**Background**

Electricians, panel builders and repair shops fix terminals, ferrules and coaxial sleeves to wires of 0.5 to 6 mm². They need ratchet crimping pliers that take interchangeable dies. The pliers are sold without dies. One hand works them while the other holds the wire.

**Goals**

- Press the largest terminal with 5 kN, from no more than 400 N at the hand.
- Open at least 6 mm at the largest die cavity, with the handles no more than 115 mm across their backs where the hand closes.
- Over the last 3 mm of closing, do not reopen before the crimp is complete. A jammed tool must be freed with a finger, without being taken apart.
- Leave the dies no more than 0.1 mm apart under 5 kN.
- Let the user adjust the closing by at least 0.4 mm in all, in locked steps of 0.1 mm or less.
- Open fully by itself after a crimp, even when the oil has dried.
- Last 50,000 crimps at full force.

**Constraints**

- Dies: existing pairs, 13.6 mm high when shut and 35 mm long, with round rear corners and flanges up to 5.7 mm thick. Each is held by an M4 screw through a 5 mm hole, 16.5 mm from its front end. The holes are 24.5 mm apart when shut. The largest cavity is 12 mm from the rear end; the outer cavities need up to 2.5 kN.
- Length up to 240 mm; mass up to 500 g without dies.
- Use in dry workshops and on site, carried in a tool bag; light rust protection.
- 50,000 a year, at a works cost of 9 euros or less.
- The maker is a press shop for hand tools. It does not grind hardened parts, and its punches need holes at least 1.2 times as wide as the sheet is thick.

---

**Five kilonewtons from one hand**

The largest cavity lies 12 mm inside the rear end of the die. With room for a pivot behind the die, that puts it 25 mm from the pivot, and the jaw must resist 5000 × 25 = 125 N·m. In a tool of 240 mm the palm presses about 140 mm behind the pivot. Plain pliers would need 125,000 / 140 = 890 N, more than twice the limit.

A second lever with a fixed ratio could bring this down to 400 N, at 12.5 to 1. But 6 mm of opening would then take 75 mm of hand travel, on top of two closed handles that measure nearly 50 mm across. That is beyond the 115 mm allowed. The ratio has to change during the stroke, so I use a toggle.

Pivot A joins frame and jaw, B joins jaw and moving handle, C joins handle and link, and D joins link and frame. The distances are 39.5 mm from A to B, 17.1 from B to C, 23.1 for the link and 47.6 from A to D. Squeezing brings B, C and D toward one line and pushes B away from D. The jaw opens 19.7°, which parts the dies by about 8.3 mm at the cavity. Near the end, 1° of handle turns the jaw only 0.14°. For a palm 100 mm from B the ratio is (100 − 4) / (25 × 0.14), about 27. That makes 185 N before friction; with a coefficient of 0.12 in the oiled pins I estimate about 240 N.

The link pushes with some 3.6 kN, and pivot A carries about 8.3 kN. Every pivot is in double shear. Pin A is 6.89 mm thick, so its shear stress is 8300 / (2 × 37.3) = 111 MPa.

**One gap for dies, jaw and link**

A solid frame would have to be forged or milled, which the price rules out. It would also be heavy: two frame plates of 2.8 mm weigh about 170 g, and the same outline filled to 11.5 mm would add nearly 180 g and take the tool past 600 g. So the frame, jaw and moving handle are each a pair of plates, all blanked from one 2.8 mm strip of C45 and hardened to 44 HRC.

The frame plates stand 5.9 mm apart to take the die flange. The jaw needs the same slot at its nose, yet has to pass between the frame plates at A. Jaw plates laid outside the frame would leave a slot of 11.5 mm. A milled jaw would cost too much. I lay two jaw plates back to back at the pivot, 5.6 mm thick together, and coin each outward by 2.95 mm ahead of it. The step fits between the frame's eye, 9 mm from A, and the end of the die. It has to be pressed while the strip is soft, with 1.4 mm inner radii. The die's shoulders rest on the plate edges, and its M4 screw only keeps it in.

The handle plates straddle the jaw at B with the same 5.9 mm gap. The link fills that gap too: a 2.8 mm ratchet plate between two 1.4 mm link plates.

Since nothing is ground after hardening, pins run with 0.11 mm of play. I estimate that this costs 0.41 mm at the cavity, and that the steel springs another 0.23 mm at 5 kN. I therefore set the bare seats 0.1 mm closer than the dies, at 13.5 mm in the last notch, and let the jaw travel 0.47 mm further before release.

**A stroke that cannot stop halfway**

The ratchet could sit on the jaw, but near the end the jaw hardly moves. The link turns 87.5° in the handle and keeps turning to the last, so the teeth go on the link, in an arc about C. There are eight, 6.5° apart. The pawl first holds when it has dropped behind the leading tooth, with the dies about 3.3 mm apart at the cavity; seven teeth would hold only from 2.6 mm. To reset, the pawl must come clear of the leading tooth again, about 71° of link turn back from the last notch, so the open stop stands at 74.5°.

The pawl rocks on a stud in the handle, 24 mm from C. Upright, its nose reaches to 15 mm from C, while the tooth tips stand at 17.1 mm. It cannot pass upright, so it trails, and props itself in a tooth if the hand lets go. The last tooth has a land 3.8° wide that holds the pawl up until the dies are home. Then the nose drops into a gap with its floor at 14.3 mm, swings upright and can trail the other way. This happens 2.3° of link turn before the stop, where a heel on the ratchet plate meets the jaw's eye. The toggle is still about 15° short of its dead line, so it cannot lock.

A tension spring from the frame to a horn on the ratchet plate opens the tool. It has 1 mm wire and 30 coils, and pulls 25 N open and 51 N shut. Two more coils would make it longer and softer, with only 17 N open, a third less at the hand. The pawl has a light spring of 0.5 mm wire, so that its drag does not stall the return. A lever on the pawl stands out between the grips to clear a jam.

**Closing height in small steps**

A set screw under a die would carry the crimp on its thread. I move pivot D instead: its pin has an eccentric journal, 0.35 mm off centre. The load tries to turn it with only 3600 × 0.35 = 1.3 N·m, which a stamped star wheel takes from the pin's flat. Whether the wheel, 1.5 mm thick, stands the pressure of that narrow flat has still to be worked out. An M3 screw through one of six notches, 36° apart, locks the wheel. A second tapped hole, one and a half notches away, gives the half steps. That makes twelve settings over 0.45 mm, at most 0.08 mm apart.

**What the presses ask for**

The rivet holes for the studs are 3.4 mm, just over 1.2 × 2.8. Smaller holes, for springs and screw threads, are drilled. The pivot pins are cold-headed 42CrMo4 at 50 HRC, held by bought retaining rings; only the eccentric pin needs milling. Studs and rivets are headed from softer steels that can be riveted cold. The steel plates and pins are blackened and oiled. One polypropylene moulding serves as both grips, so one mould is enough. It snaps over barbs on the plates.

**Putting it together**

The jaw is riveted first. The handle is stacked on pin C with its link and pawl inside, then riveted, and the pawl spring is hooked on from the side. The frame is riveted empty, its gap set by the studs' shoulders. The jaw slides in and takes pin A; the handle follows with pin B. The eccentric pin goes in from below, its journals stepping down from 7.89 to 5.89 mm, and the wheel goes on top. Then come the return spring, the grips, the setting on gauge dies, the lock screw and the die screws. A link plate also drops onto pin C by its larger hole, and its other eye is then too small for the eccentric. The riveting fixture therefore needs a 6.89 mm peg that tries this eye before the upper handle plate goes on; it is not designed yet.

**Against the brief**

- Hand force, 400 N: about 240 N estimated; to be tested.
- Opening, 6 mm: met, 8.3 mm.
- Span, 115 mm: met, 106 mm at mid-palm, though wide for a small hand.
- No reopening over the last 3 mm: met, it holds from 3.3 mm. The jaw can slip back as far as the notch it last passed.
- Freeing a jam with a finger: missed in the last two or three notches. In the last one the collars are only 5 to 6 mm apart, and it takes a small screwdriver. Before release the pawl must get a release that a finger can reach beside the collars at every notch. It has to come out through a handle plate and the grip, which slides on last, so the strength of both and the fitting have to be checked. The model does not have this release yet.
- Dies within 0.1 mm at 5 kN: 0.41 + 0.23 − 0.57 leaves them about 0.07 mm apart, and a half step tighter nearly closes that; to be tested.
- Adjustment: met, 0.45 mm in steps of 0.08 mm or less. At the tightest setting shut dies would overload the jaw, so the wheel is tightened only until they shut. Nothing in the tool enforces this, so the jaw's throat must be strengthened to stand the tightest setting before the tool is sold.
- Opening by itself: to be tested. I expect 3.5 N at the hand when shut and 1 N near the open end, or 0.75 N there when dry, which is little.
- 50,000 crimps: to be tested. The jaw's throat, at the step, sees an estimated 810 MPa at 5 kN, above its fatigue limit. I expect some 70,000 strokes, not endless life.
- Dies: met, though the jaw's slot narrows to 5.76 mm over the die's last 0.4 mm; the 5 mm screw hole lets a tight flange sit 0.5 mm further out. Outer cavities load the jaw with at most 2500 × 48 = 120 N·m. Bare seats may measure up to 0.1 mm under 13.5 mm if the press leaves a proud rim; the wheel takes that out.
- Length, 240 mm: met, 218 mm. Mass, 500 g: met, 440 g. In a tool bag the last notch keeps it shut.
- Rust: blackened and oiled, the springs only oiled; enough for dry use only; to be tested. That is the light protection asked for, but a tool that gets wet on site must be dried and oiled again, springs included, and its leaflet has to say so.
- Cost, 9 euros: not costed. One strip thickness for the large plates, one grip, bought rings and no grinding serve it. Parts, tools and assembly have to be priced for 50,000 a year before the design is released.

design.py (build123d, millimetres) builds the pieces and their assembly, and ends with product, the parts list, where each made piece names the folder of its shop programs. Its other words: bodies: what moves as one, the first standing still; joins: how the copies of a body hold; joints: a tree, each at 0 in the pose drawn; stops: copies that meet at the end of a range; loops: pins that close a linkage; springs: their two ends; order: each copy with the way it comes from, and how far; show: about six seconds of the product at work; yearly: how many are made in a year; spec: the ratings, loads, sizes and flows of such a product.

FILE: design.py
"""Ratchet crimping frame for interchangeable dies, lying flat with no dies fitted, and held shut by the last notch of its ratchet.

Pivots: A frame to jaw, B jaw to handle, C handle to link, D link to frame. The plan is measured from A.
"""
from functools import cache
from math import acos, asin, atan2, cos, degrees, radians, sin, tan

from build123d import *


def polar(radius, angle):
    return Vector(radius * cos(radians(angle)), radius * sin(radians(angle)))


def bearing(vector):
    return degrees(atan2(vector.Y, vector.X))


# Plate stack
PLATE = 2.8  # cold-rolled strip, within 0.06
GAP = 5.9  # between the plates; takes the flange of a die, and leaves jaw and link 0.16 at their thickest
FACE = GAP / 2 + PLATE
PLAY, END_PLAY = 0.11, 0.3  # comes off every pin, as pins and holes run unground after hardening; is left along it

# Toggle
A, B, C, D = Vector(0, 0), Vector(27.8, -28), Vector(40, -16), Vector(47.3, 5.7)
THROW = polar(0.35, 130)  # of the eccentric, at its working setting
E = D + THROW
# The pawl lets go when the jaw would have gone 0.57 mm into the dies: the pins' play takes 0.41 of that, and the rest springs
# the frame against the crimp. The stop follows closely, so that shut dies are not overloaded.
OPEN, RELEASE, SHUT = 74.5, -10.7, -13  # turn of the link in the handle
MAIN_PIN, PIN = 7, 6
ECCENTRIC, ECCENTRIC_FOOT = 7, 8
EYE_A, EYE_B, EYE_D, LINK_EYE = 9, 7.5, 10, 7.2
JAW_CROWN = 1.5  # more metal over the main pin, where the crimp pulls on the jaw's eye
LINK_PLATE = 1.4  # each side of the ratchet plate

# Jaws: the seat of the standard 13.6 mm die set, with M4 screws 24.5 apart and round rear corners
WINDOW, NOSE, THROAT = 13.6, -48, -12.5
DIE_SCREW_AT, DIE_SCREW_PITCH = -31.8, 24.5
NIP = 0.1  # the bare seats stand so much closer: dies press the jaw back through the main pin's play
JAW_SEAT = NIP - WINDOW / 2
DIE_SCREWS = [Vector(DIE_SCREW_AT, DIE_SCREW_PITCH / 2), Vector(DIE_SCREW_AT, NIP - DIE_SCREW_PITCH / 2)]
DIE_SCREW, DIE_SCREW_HOLE = 4, 4.5
STEP, STEP_AT, STEP_ANGLE, STEP_RADIUS = GAP / 2, -8.8, 60, PLATE / 2  # coined short, between the frame's eye and the end of a 35 mm die
JAW_THROAT, JAW_THROAT_R = -11, 4  # the throat slants, so that its notch lies between the two bends of the step
JAW_RIVETS = [Vector(0.3, -21.3), Vector(17.4, -15)]
RIVET = 4
RIVET_HEAD, RIVET_DOME = 5.5, 1.2

# Adjuster: the second lock hole gives half steps, so that the die is set within 0.04
WHEEL, WHEEL_THICK, WHEEL_FLAT = 15.6, 1.5, 2.2
NOTCHES, NOTCH, NOTCH_PITCH, NOTCH_CIRCLE = 6, 3.2, 36, 8.1
LOCK_SCREW, LOCK_ANGLE = 3, 201
LOCK_HOLES = [D + polar(NOTCH_CIRCLE, LOCK_ANGLE - k * NOTCH_PITCH) for k in (0, 1.5)]
FLAT_ANGLE = LOCK_ANGLE - (NOTCHES - 1) * NOTCH_PITCH / 2
ARROW_R, ARROW_HALF, ARROW_LINE, ARROW_HEAD, ARROW_DEPTH = 5.6, 28, 0.4, 0.9, 0.2  # coined opposite the flat

# Screws JIS B 1111: thread, pitch, length, head diameter, head height. One hardened plate gives them 0.7 and 0.8 diameters
# of thread, which is stronger than their shanks.
PAN_SCREW, BINDING_SCREW = (DIE_SCREW, 0.7, 12, 7, 2.6), (LOCK_SCREW, 0.5, 4, 6.3, 1.9)

# Grips: u runs along the inner face from the collar, v outward from that face
FIXED_ANGLE, MOVING_ANGLE = 3, -5.3
FIXED_GRIP = Pos(65, -2.5) * Rot(Z=FIXED_ANGLE)
MOVING_GRIP = Pos(63.5, -8.3) * Rot(Z=MOVING_ANGLE) * Rot(X=180)
GRIP_ROWS = [  # u of the inner and of the outer edge, width, half thickness
    (3.5, -7, 28.2, 8.4), (10, 5, 24.8, 8.4), (17, 15, 23, 8.3), (25, 25, 22, 8.3), (35, 35, 21, 8.2),
    (45, 45, 19.5, 8.1), (55, 55, 17.7, 8), (65, 65, 16.6, 7.9), (75, 75, 16.1, 7.8), (84, 84, 16.3, 7.8),
    (92, 92, 17.1, 7.7), (99, 99, 18.2, 7.7)]
FLOOR = 8.9  # half the thickness of the collars, on which the tool lies
COLLAR_ROWS = [(-1.2, -18, 32.8, FLOOR), (5, -5, 29, FLOOR)]
COLLAR_PROUD, COLLAR_LIP = 0.4, 1
GRIP_CAP, GRIP_INNER_R, GRIP_OUTER_R = 6.8, 1.5, 6
FACET, FACET_DROP = 6, 0.7  # along the inner edge
GRIP_DRAFT, CORE_DRAFT = 1.5, 0.6  # degrees
SLOT, SLOT_END = 4.2, 69
CATCH_FROM, CATCH_TO = 22.5, 32.5

# The steel arm in each grip, and its socket, in u and v
ARM_BACK = [(5, 20.4), (35, 16.8), (55, 13.5), (88, 12)]
ARM_WALL, ARM_TAPER, BARB = 1.7, 0.01, 0.8
SOCKET_MOUTH, SOCKET_TIP, SOCKET_HEIGHT = (-30, 32.5), (101, 11.8), 2 * FACE + 0.2
LEDGE, CORING = 4, 2.4  # the ledges are a push fit on the plates, and so have no draft

# Ratchet: vee teeth about C (angles in degrees), and a pawl that its spring points at C
TEETH, TOOTH_PITCH, TOOTH_FACE, LAST_TOOTH = 8, 6.5, 2.6, -8.9
LAST_LAND = 3.8  # the last tooth is wide, and holds the pawl up until the dies are home
TIP_R, ROOT_R, GAP_R, TOOTH_R = 17.1, 16.1, 14.3, 0.25
PAWL_AT = C + Vector(24, 0)
PAWL_THICK, PAWL_HUB, PAWL_NOSE = 3, 6, 9
NOSE_FACE, NOSE_RAKE, NOSE_FLANK = 1.2, 15, 16  # a chisel end that lies flat on a tooth
PAWL_PROPS, PAWL_RIDES, PAWL_LIFTED = 23.5, 32.5, 39.5  # degrees from upright: in a notch, over a tooth, lifted by its lever
LEVER, LEVER_WIDTH, TAIL_ANGLE = polar(13, 55), 4.4, -12
TAIL, HORN = polar(8, TAIL_ANGLE), E + polar(11.3, 66)
HOOK_HOLE, HOOK_EYE = 2, 2.6
PAWL_HOOK = PAWL_AT + TAIL.rotate(Axis.Z, PAWL_PROPS)

# Studs
TENON, STUD_HEAD, STUD_RIM, STUD_DOME = 3.4, 4.2, 0.3, 0.2  # the least hole that a punch makes, and a head over it
STUD, SPRING_STUD, STUD_NECK, NECK_WIDTH = 5, 4.3, 3.5, 2
STOP_STUD, RETURN_STUD = Vector(5.4, 13), Vector(-1.2, 22.4)
PAWL_STUD = PAWL_AT + polar(31, TAIL_ANGLE)
MID_STUD, END_STUD = (15, 11), (45, 8.6)  # in u and v

# Tension springs of music wire, wound without initial tension: wire, outside diameter, coils, free length.
# One hook of each is long and open, and slips sideways over the neck of its stud.
RETURN_SPRING = (1, 5.6, 30, 41.5)
PAWL_SPRING = (0.5, 5, 19, 20)  # light, so that the trailing pawl doesn't stall the return

# Retaining rings DIN 6799: groove, outside diameter, mouth
MAIN_RING, RING, RING_THICK = (6, 12, 5.26), (4, 9, 3.34), 0.7
GROOVE, PIN_END = RING_THICK + 0.05, 1.4
PIN_HEAD, PIN_RELIEF = 3.5, 0.3  # how much wider the head is than the pin


def on(grip, u, v):
    """A point of a grip, in the plan."""
    return (grip * Pos(u, v)).position


def pose(turn):
    """The angles of the jaw, of the handle on the jaw, and of the link, when the ratchet plate has turned so far in the handle."""
    span = C - B + (E - C).rotate(Axis.Z, turn)
    jaw = bearing(E) - bearing(B) - degrees(acos((B.length**2 + E.length**2 - span.length**2) / (2 * B.length * E.length)))
    handle = bearing(E - B.rotate(Axis.Z, jaw)) - bearing(span)
    return jaw, handle - jaw, handle + turn


(JAW_OPENS, HANDLE_OPENS, LINK_OPENS), (JAW_SHUTS, HANDLE_SHUTS, LINK_SHUTS) = pose(OPEN), pose(SHUT)
FRAME_STUDS = [STOP_STUD, on(FIXED_GRIP, *MID_STUD), on(FIXED_GRIP, *END_STUD)]
HANDLE_STUDS = [PAWL_AT, on(MOVING_GRIP, *END_STUD)]


def eye(centre, radius):
    """In an outline that runs anticlockwise: an arc about a pivot, in place of a corner."""
    return centre, radius, radius


def outline(corners):
    """A face from its corners (point, radius) and eyes."""
    spots = [(Vector(corner[0]), corner[2] if len(corner) > 2 else 0) for corner in corners]
    ways = [bearing(q - p) - degrees(asin((s - r) / (q - p).length)) for (p, r), (q, s) in zip(spots, spots[1:] + spots[:1])]
    turns = [(before, (after - before) % 360 / 2) for before, after in zip(ways[-1:] + ways, ways)]
    points = [p + polar(r / cos(radians(half)), way + half - 90) for (p, r), (way, half) in zip(spots, turns)]
    with BuildSketch() as sketch:
        with BuildLine():
            FilletPolyline(points, radius=[corner[1] for corner in corners], close=True)
        make_face()
    return sketch.sketch


def holes(diameter, *places):
    with Locations(*places):
        Circle(diameter / 2, mode=Mode.SUBTRACT)


def arm_edge(u):
    return u, ARM_WALL + ARM_TAPER * u


def arm(grip):
    """The arm's corners: out along its inner edge, past the barb that holds the grip, and back."""
    u, v = arm_edge(CATCH_FROM + END_PLAY)
    corners = [((u, v), 0), ((u, v - BARB), 0.3), ((u + 4, v - BARB), 3), (arm_edge(CATCH_TO - 0.5), 3),
               (arm_edge(ARM_BACK[-1][0]), 3), (ARM_BACK[-1], 3), *[(point, 10) for point in ARM_BACK[-2::-1]]]
    return [(on(grip, *point), radius) for point, radius in corners]


FRAME = [((NOSE, WINDOW / 2), 2), ((THROAT, WINDOW / 2), 2), ((THROAT, 1), 1.5), ((-EYE_A, 1), 1.5),
         eye(Vector(0.4, -0.9), EYE_A + 0.4), ((13.4, -1.8), 14), ((40.5, -1.8), 8), eye(D, EYE_D),
         (on(FIXED_GRIP, *arm_edge(-7.5)), 8), *arm(FIXED_GRIP), ((55, 20), 10),
         ((43.5, 24), 10), ((-1, 28.7), 12), ((-35, 22), 5), ((NOSE, 13), 3)]

SHOULDER = bearing(STOP_STUD) - JAW_OPENS  # meets the stop stud when the jaw is open
SHOULDER_ROOT = polar((STUD - PLAY) / 2, SHOULDER - 90)
JAW = [((NOSE, JAW_SEAT), 2), ((NOSE, -13.5), 3), ((-35, -22), 5), eye(B, EYE_B), ((29.9, -18), 4),
       ((29.9, -11.7), 4), ((18.3, -2.4), 3), ((18.3, 8), 2), (SHOULDER_ROOT + polar(17.5, SHOULDER), 1.5),
       (SHOULDER_ROOT + polar(EYE_A + 2, SHOULDER), 1.5), eye(A + Vector(0, JAW_CROWN), EYE_A),
       ((-EYE_A, -1), JAW_THROAT_R), ((JAW_THROAT, JAW_SEAT), JAW_THROAT_R)]

HANDLE = [eye(B, EYE_B), ((55, -28.2), 10), *arm(MOVING_GRIP)[::-1], (on(MOVING_GRIP, *arm_edge(-28.2)), 5)]

# At the end of the stroke the heel of the ratchet plate meets the jaw's eye, short of the toggle's dead centre
HEEL_R = EYE_B + 1  # hollow, to spread the load
HEEL_CENTRE = C + (B - polar(HEEL_R - EYE_B, 4) - C).rotate(Axis.Z, -SHUT)
HEEL_CORNERS = [(40, 16, 2), (10, 14, HEEL_R), (-9, 5, 0.5)]  # bearing from that centre, degrees to the hollow's end, radius
HEEL = [(HEEL_CENTRE + polar(HEEL_R / cos(radians(off)), angle - SHUT), radius) for angle, off, radius in HEEL_CORNERS]
TOOTH_ANGLES = [LAST_TOOTH - k * TOOTH_PITCH for k in reversed(range(TEETH))]
TOOTH_ROW = [(C + polar(radius, angle), TOOTH_R) for tip in TOOTH_ANGLES for radius, angle in ((TIP_R, tip), (ROOT_R, tip + TOOTH_FACE))]
TOOTH_ROW[-1] = (C + polar(TIP_R, LAST_TOOTH + LAST_LAND), TOOTH_R)
RATCHET = [*HEEL, (C + polar(GAP_R, TOOTH_ANGLES[0] - 8), 1), *TOOTH_ROW, (C + polar(GAP_R, LAST_TOOTH + LAST_LAND + 2), 0.8),
           (C + polar(GAP_R, 14), 8), ((E.X + LINK_EYE, -5), 8), eye(E, LINK_EYE), eye(HORN, HOOK_EYE), ((48, 13.5), 1.5),
           eye(E, LINK_EYE), eye(C, LINK_EYE)]


def frame_plate(eccentric_hole, die_hole, lock_holes=()):
    with BuildPart() as plate:
        with BuildSketch():
            add(outline(FRAME))
            holes(MAIN_PIN, A)
            holes(eccentric_hole, D)
            holes(TENON, RETURN_STUD, *FRAME_STUDS)
            holes(die_hole, DIE_SCREWS[0])
            for place in lock_holes:
                holes(LOCK_SCREW, place)
        extrude(amount=PLATE)
    return plate.part


def make_upper_frame_plate():
    return frame_plate(PIN, DIE_SCREW_HOLE, LOCK_HOLES)


def make_lower_frame_plate():
    return frame_plate(ECCENTRIC_FOOT, DIE_SCREW)  # tapped M4


def stepped_sheet(side):
    """Lies on z = 0 toward side, and steps out at the nose to the level of the frame plate."""
    slope, outer = tan(radians(STEP_ANGLE / 2)), STEP_RADIUS + PLATE
    low = STEP_AT - outer * slope
    high = low - STEP / tan(radians(STEP_ANGLE))
    start, end, shift = NOSE - 10, B.X + EYE_B + 10, PLATE * slope
    section = [(end, 0, 0), (low, 0, outer), (high, STEP, STEP_RADIUS), (start, STEP, 0),
               (start, FACE, 0), (high + shift, FACE, outer), (low + shift, PLATE, STEP_RADIUS), (end, PLATE, 0)]
    with BuildPart() as sheet:
        with BuildSketch(Plane.XZ):
            add(outline([((x, side * z), radius) for x, z, radius in section]))
        extrude(amount=50, both=True)
    return sheet.part


def jaw_plate(side, die_hole):
    with BuildPart() as plate:
        with BuildSketch():
            add(outline(JAW))
            holes(MAIN_PIN, A)
            holes(PIN, B)
            holes(RIVET, *JAW_RIVETS)
            holes(die_hole, DIE_SCREWS[1])
        extrude(amount=FLOOR, both=True)
        add(stepped_sheet(side), mode=Mode.INTERSECT)
    return plate.part


def make_upper_jaw_plate():
    return jaw_plate(1, DIE_SCREW_HOLE)


def make_lower_jaw_plate():
    return jaw_plate(-1, DIE_SCREW)  # tapped M4


def make_handle_plate():
    with BuildPart() as plate:
        with BuildSketch(Pos(-B)):
            add(outline(HANDLE))
            holes(PIN, B, C)
            holes(TENON, PAWL_STUD, *HANDLE_STUDS)
        extrude(amount=PLATE)
    return plate.part


def make_link_plate():
    with BuildPart() as plate:
        with BuildSketch(Pos(-C)):
            SlotCenterPoint((C + E) / 2, E, 2 * LINK_EYE)
            holes(PIN, C)
            holes(ECCENTRIC, E)
        extrude(amount=LINK_PLATE)
    return plate.part


def make_ratchet_plate():
    """The middle layer of the link: heel, teeth, a gap in which the pawl swings free, and a horn for the return spring."""
    with BuildPart() as plate:
        with BuildSketch(Pos(-C)):
            add(outline(RATCHET))
            holes(PIN, C)
            holes(ECCENTRIC, E)
            holes(HOOK_HOLE, HORN)
        extrude(amount=PLATE)
    return plate.part


NOSE_TIP = Vector(-PAWL_NOSE, 0)
NOSE_HEEL = NOSE_TIP + polar(NOSE_FACE, NOSE_RAKE - 90)


def make_pawl():
    """Nose, release lever, and a tail for the spring. Too long to pass the teeth upright, it trails either way."""
    with BuildPart() as pawl:
        with BuildSketch() as sketch:
            Circle(PAWL_HUB)
            add(outline([(NOSE_TIP, TOOTH_R), (NOSE_HEEL, TOOTH_R), (NOSE_HEEL + polar(8, -NOSE_FLANK), 0), (NOSE_TIP + polar(9, NOSE_FLANK), 0)]))
            SlotCenterPoint(LEVER / 2, LEVER, LEVER_WIDTH)
            SlotCenterPoint(TAIL / 2, TAIL, 2 * HOOK_EYE)
            fillet([v for v in sketch.vertices() if abs(Vector(v).length - PAWL_HUB) < 0.001], 0.8)
            holes(STUD, (0, 0))
            holes(HOOK_HOLE, TAIL)
        extrude(amount=PAWL_THICK)
    return pawl.part


def flatted(diameter, flat):
    with BuildSketch() as sketch:
        Circle(diameter / 2)
        with Locations(polar(flat + diameter / 2, FLAT_ANGLE)):
            Rectangle(diameter, diameter, FLAT_ANGLE, mode=Mode.SUBTRACT)
    return sketch.sketch


def make_star_wheel():
    with BuildPart() as wheel:
        with BuildSketch() as sketch:
            Circle(WHEEL / 2)
            with PolarLocations(NOTCH_CIRCLE, NOTCHES, LOCK_ANGLE, -NOTCHES * NOTCH_PITCH):
                Circle(NOTCH / 2, mode=Mode.SUBTRACT)
            fillet([v for v in sketch.vertices() if abs(v.Y) > 0.01], 0.3)
            add(flatted(PIN, WHEEL_FLAT), mode=Mode.SUBTRACT)
        extrude(amount=WHEEL_THICK)
        with BuildSketch(Plane(Vector(0, 0, WHEEL_THICK), -polar(1, FLAT_ANGLE), (0, 0, 1))):
            SlotArc(Edge.make_circle(ARROW_R, start_angle=-ARROW_HALF, end_angle=ARROW_HALF), ARROW_LINE)
            for side in (1, -1):
                with Locations(polar(ARROW_R, side * ARROW_HALF)):
                    RegularPolygon(ARROW_HEAD, 3, rotation=side * (ARROW_HALF + 90))
        extrude(amount=-ARROW_DEPTH, mode=Mode.SUBTRACT)
    return wheel.part


def turned(profile):
    """A round piece from its half section (radius, z), from one end of the axis to the other."""
    with BuildPart() as piece:
        with BuildSketch(Plane.XZ):
            with BuildLine():
                Polyline(profile, close=True)
            make_face()
        revolve(axis=Axis.Z)
    return piece.part


def pin_head(hole, r):
    """The head under a shank of radius r, with a relief in its face in place of a fillet, so that it lies flat."""
    rim, floor = (hole + PIN_HEAD) / 2, -FACE - PIN_RELIEF
    return [(0, -FLOOR), (rim - 0.4, -FLOOR), (rim, 0.4 - FLOOR), (rim, -FACE),
            (hole / 2 + 0.9, -FACE), (hole / 2 + 0.6, floor), (hole / 2 + 0.25, floor), (r, -FACE)]


def pin_end(r, ring, seat):
    top = seat + GROOVE + PIN_END
    return [(r, seat), (ring[0] / 2, seat), (ring[0] / 2, seat + GROOVE), (r, seat + GROOVE), (r, top - 0.3), (r - 0.3, top), (0, top)]


RING_SEAT = FACE + END_PLAY
WHEEL_RING_SEAT = RING_SEAT + WHEEL_THICK


def pivot_pin(hole, ring):
    r = (hole - PLAY) / 2
    return turned([*pin_head(hole, r), *pin_end(r, ring, RING_SEAT)])


def make_main_pin():
    return pivot_pin(MAIN_PIN, MAIN_RING)


def make_toggle_pin():
    return pivot_pin(PIN, RING)


ECCENTRIC_FROM, ECCENTRIC_TO, FLAT_FROM, PIN_FLAT = -GAP / 2 - END_PLAY, GAP / 2 - PLAY, FACE - END_PLAY, WHEEL_FLAT - PLAY / 2


def make_eccentric_pin():
    """Foot, eccentric and top journal step down, so that it goes in from below."""
    foot, top = (ECCENTRIC_FOOT - PLAY) / 2, (PIN - PLAY) / 2
    with BuildPart() as pin:
        add(turned([*pin_head(ECCENTRIC_FOOT, foot), (foot, ECCENTRIC_TO), (top, ECCENTRIC_TO), *pin_end(top, RING, WHEEL_RING_SEAT)]))
        with BuildSketch(Plane.XY.offset(ECCENTRIC_FROM)):
            Circle(ECCENTRIC_FOOT)
            holes(ECCENTRIC - PLAY, THROW)
        extrude(amount=ECCENTRIC_TO - ECCENTRIC_FROM, mode=Mode.SUBTRACT)
        with BuildSketch(Plane.XY.offset(FLAT_FROM)):
            Circle(PIN)
            add(flatted(ECCENTRIC_FOOT, PIN_FLAT), mode=Mode.SUBTRACT)
        extrude(amount=FLOOR, mode=Mode.SUBTRACT)
    return pin.part


def riveted(shank, dome):
    """A rivet as set, from its side (radius, z) between the middle and the rim of a head; both ends are alike."""
    z = shank[-1][1]
    with BuildPart() as rivet:
        with BuildSketch(Plane.XZ):
            with BuildLine():
                Polyline((0, z + dome), (0, 0), *shank)
                TangentArc((0, z + dome), shank[-1], tangent=(1, 0))
            make_face()
        revolve(axis=Axis.Z)
        mirror(about=Plane.XY)
    return rivet.part


def make_jaw_rivet():
    return riveted([(RIVET / 2, 0), (RIVET / 2, PLATE), (RIVET_HEAD / 2, PLATE)], RIVET_DOME)


SPACER_BODY = [((STUD - PLAY) / 2, 0), ((STUD - PLAY) / 2, GAP / 2)]
NECKED_BODY = [(STUD_NECK / 2, 0), (STUD_NECK / 2, NECK_WIDTH / 2), (SPRING_STUD / 2, NECK_WIDTH / 2), (SPRING_STUD / 2, GAP / 2)]
STUD_END = [(TENON / 2, GAP / 2), (TENON / 2, FACE), (STUD_HEAD / 2, FACE), (STUD_HEAD / 2, FACE + STUD_RIM)]


def make_spacer_stud():
    return riveted(SPACER_BODY + STUD_END, STUD_DOME)


def make_spring_stud():
    return riveted(NECKED_BODY + STUD_END, STUD_DOME / 4)


def grip_half(rows):
    """The upper half of a skin through rows (inner point, outer point, half thickness, scale of the corners)."""
    sections = []
    for inner, outer, half, size in rows:
        across, lean = Vector(outer) - Vector(inner), half * tan(radians(GRIP_DRAFT))
        section = outline([((0, 0), 0), ((across.length, 0), 0), ((across.length - lean, half), GRIP_OUTER_R * size),
                           ((FACET * size, half), GRIP_OUTER_R * size), ((lean, half - FACET_DROP * size), GRIP_INNER_R * size ** 0.5)])
        sections.append(Plane(inner, across, across.cross(Vector(0, 0, 1))) * section.wire())
    return Solid.make_loft(sections)

@cache
def grip_skin():
    """The upper half of a grip's outside: raised collar, shank and rounded cap."""
    u, _, width, half = GRIP_ROWS[-1]
    cap = []
    for angle in range(0, 85, 12):
        size, along = 0.12 + 0.88 * cos(radians(angle)), u + GRIP_CAP * sin(radians(angle))
        cap.append(((along, width * (1 - size) / 2), (along, width * (1 + size) / 2), half * size, size))
    shank = grip_half([((ui, 0), (uo, w), h, 1) for ui, uo, w, h in GRIP_ROWS])
    collar = grip_half([((ui, -COLLAR_PROUD), (uo, w), h, 1) for ui, uo, w, h in COLLAR_ROWS])
    mouth = collar.faces().sort_by(Axis((0, 0, 0), (2, 1, 0)))[0]
    collar = collar.fillet(COLLAR_LIP, [edge for edge in mouth.edges() if edge.center().Z > 0.1])
    return collar + shank + grip_half(cap)

def drafted(plan, height, at_u):
    """A room of this plan, so high at at_u, that opens toward the mouth."""
    ends = [(SOCKET_MOUTH[0] - 1, -1), (SOCKET_TIP[0] + 1, -1), (SOCKET_TIP[0] + 1, 1), (SOCKET_MOUTH[0] - 1, 1)]
    with BuildPart() as room:
        with BuildSketch():
            Polygon(*plan, align=None)
        extrude(amount=FLOOR, both=True)
        with BuildSketch(Plane.XZ):
            Polygon(*[(u, side * (height / 2 + (at_u - u) * tan(radians(CORE_DRAFT)))) for u, side in ends], align=None)
        extrude(amount=50, both=True, mode=Mode.INTERSECT)
    return room.part


@cache
def grip_socket():
    """The room for the arm, the slot for the pawl's lever, a groove that cores out the back, and ledges that guide the plates."""
    mouth, tip, back = SOCKET_MOUTH[0], SOCKET_TIP[0], [SOCKET_TIP, *ARM_BACK[::-1]]
    with BuildPart() as socket:
        add(drafted([arm_edge(mouth), arm_edge(tip), *back, SOCKET_MOUTH], SOCKET_HEIGHT, tip))
        add(drafted([(mouth, -2), (SLOT_END, -2), (SLOT_END, 8), (tip, 8), *[(u, v + CORING) for u, v in back],
                     SOCKET_MOUTH], SLOT, SLOT_END))
        with Locations((2, 0, FACE)):
            ledge = Box(tip, LEDGE, 2, align=Align.MIN, mode=Mode.SUBTRACT)
        mirror(ledge, Plane.XY, mode=Mode.SUBTRACT)
    return socket.part


def grip_catch():
    """The window in which the barbs of both plates catch."""
    with BuildPart() as window:
        with Locations(((CATCH_FROM + CATCH_TO) / 2, 0)):
            Box(CATCH_TO - CATCH_FROM, 2 * ARM_WALL + 2, 2 * (FACE + END_PLAY))
    return window.part


def make_grip():
    with BuildPart() as grip:
        add(grip_skin())
        mirror(about=Plane.XY)
        add(grip_socket(), mode=Mode.SUBTRACT)
        add(grip_catch(), mode=Mode.SUBTRACT)
    return grip.part


def hooked(stud, hole, spring):
    """Where a spring's hooks lie: behind the neck of a stud, and in the hole of a plate."""
    way, wire = (hole - stud).normalized(), spring[0]
    return stud - way * (STUD_NECK + wire) / 2, hole - way * (HOOK_HOLE - wire) / 2


RETURN_HOOKS, PAWL_HOOKS = hooked(RETURN_STUD, HORN, RETURN_SPRING), hooked(PAWL_STUD, PAWL_HOOK, PAWL_SPRING)


def coil(spring, hooks):
    """A tension spring, from hook to hook."""
    wire, outside = spring[:2]
    with BuildPart() as tube:
        with BuildSketch():
            Circle(outside / 2)
            holes(outside - 2 * wire, (0, 0))
        extrude(amount=(hooks[1] - hooks[0]).length)
    return tube.part


def make_return_spring():
    return coil(RETURN_SPRING, RETURN_HOOKS)


def make_pawl_spring():
    return coil(PAWL_SPRING, PAWL_HOOKS)


def make_ring(groove, outside, mouth):
    """DIN 6799, open toward +x."""
    with BuildPart() as ring:
        with BuildSketch():
            Circle(outside / 2)
            holes(groove, (0, 0))
            Polygon((0, -mouth / 2), (groove / 2, -mouth / 2), polar(outside, -30), polar(outside, 30),
                    (groove / 2, mouth / 2), (0, mouth / 2), align=None, mode=Mode.SUBTRACT)
            for middle in (112, -112):
                SlotArc(Edge.make_circle(groove / 2 + 0.3, start_angle=middle - 25, end_angle=middle + 25), 1.4, mode=Mode.SUBTRACT)
        extrude(amount=RING_THICK)
    return ring.part


def make_screw(thread, pitch, length, head, height):
    """Cross-recessed, JIS B 1111."""
    with BuildPart() as screw:
        Cylinder(head / 2, height, align=(Align.CENTER, Align.CENTER, Align.MIN))
        fillet(screw.edges().sort_by(Axis.Z)[-1], height / 2)
        Cylinder(thread / 2, length, align=(Align.CENTER, Align.CENTER, Align.MAX))
        for plane in (Plane.XZ, Plane.YZ):
            with BuildSketch(plane):
                Polygon((0, 0.2), (0.6 * thread, height + 0.1), (-0.6 * thread, height + 0.1), align=None)
            extrude(amount=thread / 8, both=True, mode=Mode.SUBTRACT)
    return screw.part


def make_washer():
    """ISO 7089 M5."""
    with BuildPart() as washer:
        with BuildSketch():
            Circle(5)
            holes(5.3, (0, 0))
        extrude(amount=1)
    return washer.part


def at(point, z=0, turn=0):
    """A place in the product: z counts from the middle of the stack."""
    return Location((point.X, point.Y, FLOOR + z), (0, 0, turn))


def between(hooks):
    return Plane(at(hooks[0]).position, UP, hooks[1] - hooks[0]).location


UP, DOWN = (0, 0, 1), (0, 0, -1)
RINGS = {"Main ring-1": -48, "Ring-1": -10, "Ring-2": 150, "Ring-3": FLAT_ANGLE}  # where each mouth points

if __name__ == "__main__":
    handle_plate, link_plate, grip, washer = make_handle_plate(), make_link_plate(), make_grip(), make_washer()
    rivet, stud, spring_stud, toggle_pin = make_jaw_rivet(), make_spacer_stud(), make_spring_stud(), make_toggle_pin()
    ring, die_screw = make_ring(*RING), make_screw(*PAN_SCREW)
    assembly = Compound(children=[
        at(A, -FACE) * make_lower_frame_plate(),  # Lower frame plate-1
        at(A, GAP / 2) * make_upper_frame_plate(),  # Upper frame plate-1
        at(A) * make_lower_jaw_plate(),  # Lower jaw plate-1
        at(A) * make_upper_jaw_plate(),  # Upper jaw plate-1
        *[at(point) * rivet for point in JAW_RIVETS],  # Jaw rivet
        *[at(B, z) * handle_plate for z in (-FACE, GAP / 2)],  # Handle plate
        *[at(point) * stud for point in FRAME_STUDS + HANDLE_STUDS],  # Spacer stud
        *[at(point) * spring_stud for point in (RETURN_STUD, PAWL_STUD)],  # Spring stud
        *[at(C, z) * link_plate for z in (-PLATE / 2 - LINK_PLATE, PLATE / 2)],  # Link plate
        at(C, -PLATE / 2) * make_ratchet_plate(),  # Ratchet plate-1
        at(PAWL_AT, -PAWL_THICK / 2, PAWL_PROPS) * make_pawl(),  # Pawl-1
        *[at(PAWL_AT, z) * washer for z in (-GAP / 2, GAP / 2 - 1)],  # Pawl washer
        between(RETURN_HOOKS) * make_return_spring(),  # Return spring-1
        between(PAWL_HOOKS) * make_pawl_spring(),  # Pawl spring-1
        at(A) * make_main_pin(),  # Main pin-1
        *[at(point) * toggle_pin for point in (B, C)],  # Toggle pin
        at(D) * make_eccentric_pin(),  # Eccentric pin-1
        at(D, FACE) * make_star_wheel(),  # Star wheel-1
        at(A, RING_SEAT, RINGS["Main ring-1"]) * make_ring(*MAIN_RING),  # Main ring-1
        at(B, RING_SEAT, RINGS["Ring-1"]) * ring,  # Ring-1
        at(C, RING_SEAT, RINGS["Ring-2"]) * ring,  # Ring-2
        at(D, WHEEL_RING_SEAT, RINGS["Ring-3"]) * ring,  # Ring-3
        at(LOCK_HOLES[0], FACE + WHEEL_THICK, 35) * make_screw(*BINDING_SCREW),  # Lock screw-1
        *[at(point, FACE, 40) * die_screw for point in DIE_SCREWS],  # Die screw
        *[at(A) * place * grip for place in (FIXED_GRIP, MOVING_GRIP)],  # Grip
    ])


def made(material, *names, finish="blackened steel", **more):
    return {name: {"folder": name.lower().replace(" ", "_"), "material": material, "finish": finish, **more} for name in names}


def bought_screw(kind, thread, pitch, length, *head):
    return {"bought": f"{kind} JIS B1111 M{thread}x{length}", "material": "steel", "finish": "blackened steel",
            "threads": [{"male": True, "d": thread, "pitch": pitch, "from": [0, 0, 0], "to": [0, 0, -length]}]}


def hinge(name, on_body, point, **more):
    return {"name": name, "type": "hinge", "on": on_body, "moves": name, "at": at(point).position, "axis": UP, **more}


def screw(name, on_body, point, thread, pitch, length, *head):
    return hinge(name, on_body, point, type="screw", pitch=pitch, range=[0, 360 * (length // pitch + 1)], comes_out=True)


def put(*copies, way=UP, travel=20):
    return {"put": copies, "from": way, "travel": travel}


def clip(ring):
    return put(ring, way=-polar(1, RINGS[ring]), travel=9)


FRAME_PLATES, FRAME_RIVETS = ["Lower frame plate-1", "Upper frame plate-1"], ["Spacer stud-1", "Spacer stud-2", "Spacer stud-3", "Spring stud-1"]
HANDLE_PLATES, HANDLE_RIVETS = ["Handle plate-1", "Handle plate-2"], ["Spacer stud-4", "Spacer stud-5", "Spring stud-2"]
JAW_PLATES, JAW_FASTENERS = ["Lower jaw plate-1", "Upper jaw plate-1"], ["Jaw rivet-1", "Jaw rivet-2"]
CRIMP, CRIMP_AT = 5000, -25  # newtons on the largest terminal in the last degree of the jaw, and its place in the die
RELEASED = {"adjuster": 0, "pawl": PAWL_LIFTED - PAWL_PROPS}
PAWL_FREE = (RELEASE + SHUT) / 2
LOCK = screw("lock", "frame", LOCK_HOLES[0], *BINDING_SCREW)

# One cycle, as turn of the link, tilt of the pawl and seconds. A last squeeze carries the pawl off the teeth and its spring
# sets it upright; it trails the other way while the tool springs open, resets, and clicks into each notch of the next stroke.
CLICKS = [step for k in reversed(range(TEETH - 1))
          for step in ((k * TOOTH_PITCH - 0.3, PAWL_RIDES, 0.2), (k * TOOTH_PITCH - 1, PAWL_PROPS + 2, 0.05))]
STROKE = [(-6, PAWL_RIDES, 0.4), (RELEASE, PAWL_RIDES, 0.3), (PAWL_FREE, 0, 0.3), (-1, 0, 0.3), (14, 1 - PAWL_LIFTED, 0.2),
          (OPEN - 4, 1 - PAWL_LIFTED, 0.6), (OPEN - 1.5, 0, 0.5), (OPEN - 13, 0, 0.5), (OPEN - 33, PAWL_RIDES, 0.6), *CLICKS, (0, PAWL_PROPS, 0.4)]

product = {
    "name": "Ratchet crimping frame",
    "yearly": 50000,
    "pieces": {
        **made("steel C45", "Lower frame plate", "Upper frame plate", "Lower jaw plate", "Upper jaw plate",
               "Handle plate", "Link plate", "Ratchet plate", "Pawl", "Star wheel"),
        **made("alloy steel 42CrMo4", "Main pin", "Toggle pin", "Eccentric pin"),
        **made("cold-heading steel C10C", "Jaw rivet", "Spring stud", set=True),
        **made("bolt steel 23MnB4", "Spacer stud", set=True),
        **made("spring steel", "Return spring", "Pawl spring", finish="steel"),
        **made("PP", "Grip", finish="#0aa0f8 plastic"),
        "Main ring": {"bought": "DIN6799 6", "finish": "blackened steel"},
        "Ring": {"bought": "DIN6799 4", "finish": "blackened steel"},
        "Pawl washer": {"bought": "ISO7089 M5", "finish": "blackened steel"},
        "Die screw": bought_screw("pan head screw", *PAN_SCREW),
        "Lock screw": bought_screw("binding head screw with locking patch", *BINDING_SCREW),
    },
    "bodies": {  # the pivot pins, their rings and the pawl's washers are captive but free to turn
        "frame": FRAME_PLATES,
        "jaw": [*JAW_PLATES, *JAW_FASTENERS],
        "handle": [*HANDLE_PLATES, *HANDLE_RIVETS, "Pawl spring-1", "Pawl washer-1", "Pawl washer-2", "Toggle pin-1", "Toggle pin-2", "Ring-1", "Ring-2", "Grip-2"],
        "link": ["Link plate-1", "Link plate-2", "Ratchet plate-1"],
        "pawl": ["Pawl-1"],
        "adjuster": ["Eccentric pin-1", "Star wheel-1", "Ring-3"],
        "lock": ["Lock screw-1"],
        "fixed die screw": ["Die screw-1"],
        "moving die screw": ["Die screw-2"],
    },
    "joins": [
        *[[rivet, plate, "stake"] for rivet in FRAME_RIVETS for plate in FRAME_PLATES],
        *[[rivet, plate, "stake"] for rivet in HANDLE_RIVETS for plate in HANDLE_PLATES],
        *[[rivet, plate, "stake"] for rivet in JAW_FASTENERS for plate in JAW_PLATES],
        *[["Grip-1", plate, "snap"] for plate in FRAME_PLATES],
        *[["Grip-2", plate, "snap"] for plate in HANDLE_PLATES],
    ],
    "joints": [
        # In use a full stroke frees the pawl, and its lever is lifted only to clear a jam. The ends of the ranges are
        # those of this setting with no dies in: they shift by up to 2 degrees as the wheel is set
        hinge("jaw", "frame", A, range=[JAW_SHUTS, JAW_OPENS], after=RELEASED),
        hinge("handle", "jaw", B, range=[HANDLE_OPENS, HANDLE_SHUTS], after=RELEASED, holds_by=["Pawl-1", "Ratchet plate-1"]),
        # With a die in, each of these clamps the plates onto its flange; here they span the empty slot
        screw("fixed die screw", "frame", DIE_SCREWS[0], *PAN_SCREW),
        screw("moving die screw", "jaw", DIE_SCREWS[1], *PAN_SCREW),
        LOCK,
        # The wheel turns all round, but locks only at its notches
        hinge("adjuster", "frame", D, after={"lock": LOCK["range"][1], "pawl": RELEASED["pawl"], "handle": -50}, holds_by=["Lock screw-1", "Star wheel-1"]),
        hinge("link", "adjuster", E, range=[LINK_SHUTS, LINK_OPENS], after=RELEASED),
        # The pawl has no stop of its own: this is as far as the teeth or a finger tilt it against its spring
        hinge("pawl", "handle", PAWL_AT, range=[-PAWL_LIFTED - PAWL_PROPS, PAWL_LIFTED - PAWL_PROPS], after={"adjuster": 0, "handle": pose(PAWL_FREE)[1]}),
    ],
    "loops": [{"between": ["link", "handle"], "at": at(C).position, "axis": UP}],
    "stops": [{"joint": "handle", "at": HANDLE_SHUTS, "between": ["Ratchet plate-1", "Upper jaw plate-1"]},
              {"joint": "jaw", "at": JAW_OPENS, "between": ["Upper jaw plate-1", "Spacer stud-1"]}],
    "springs": [{"copy": "Return spring-1", "from": ["frame", at(RETURN_HOOKS[0]).position], "to": ["link", at(RETURN_HOOKS[1]).position]},
                {"copy": "Pawl spring-1", "from": ["handle", at(PAWL_HOOKS[0]).position], "to": ["pawl", at(PAWL_HOOKS[1]).position]}],
    "order": [  # frame and handle are riveted first, with no spring in; each spring is then stretched and hooked on from the side
        {"group": "jaw", "steps": [put("Lower jaw plate-1"), put("Upper jaw plate-1"), put(*JAW_FASTENERS)]},
        # The handle is stacked on pin C, which stands on its head: the link's three plates are captive before it is carried
        {"group": "handle", "steps": [put("Toggle pin-2"), put("Handle plate-1"), put(*HANDLE_RIVETS),
                                      put("Link plate-1"), put("Ratchet plate-1"), put("Link plate-2"),
                                      put("Pawl washer-1"), put("Pawl-1"), put("Pawl washer-2"), put("Handle plate-2"),
                                      clip("Ring-2"), put("Pawl spring-1", way=polar(1, 70))]},
        put("Lower frame plate-1"), put(*FRAME_RIVETS), put("Upper frame plate-1"),
        put("@jaw", way=polar(1, -110), travel=40), put("Main pin-1", way=DOWN), clip("Main ring-1"),
        put("@handle", way=polar(1, -40), travel=50), put("Toggle pin-1", way=DOWN), clip("Ring-1"),
        put("Eccentric pin-1", way=DOWN), put("Star wheel-1"), clip("Ring-3"),  # a vee lines up the link's three eyes for this pin
        put("Return spring-1", way=polar(1, 85)),  # it goes in hanging slack on the link's horn, and is hooked on its stud here
        put("Grip-1", way=polar(1, FIXED_ANGLE), travel=115), put("Grip-2", way=polar(1, MOVING_ANGLE), travel=115),
        put("Lock screw-1"),  # once the wheel is set on gauge dies, so that they are shut when the pawl lets go
        put("Die screw-1", "Die screw-2"),
    ],
    "show": [{"move": {"handle": pose(turn)[1], "pawl": tilt - PAWL_PROPS, "adjuster": 0}, "seconds": seconds, "steady": True}
             for turn, tilt, seconds in STROKE],
    "spec": {"size": [220, None, None], "grams": 440,
             "work": [{"drive": "handle", "by": "hand", "out": "jaw", "travel": JAW_OPENS}],
             "loads": [{"joint": "handle", "newtons": 400},
                       *[{"on": plate, "newtons": CRIMP / 2, "way": [0, side, 0], "at": at(Vector(CRIMP_AT, side * WINDOW / 2), z).position}
                         for side, plates in ((-1, JAW_PLATES), (1, FRAME_PLATES))
                         for plate, z in zip(plates, (PLATE / 2 - FACE, FACE - PLATE / 2))]]},
}
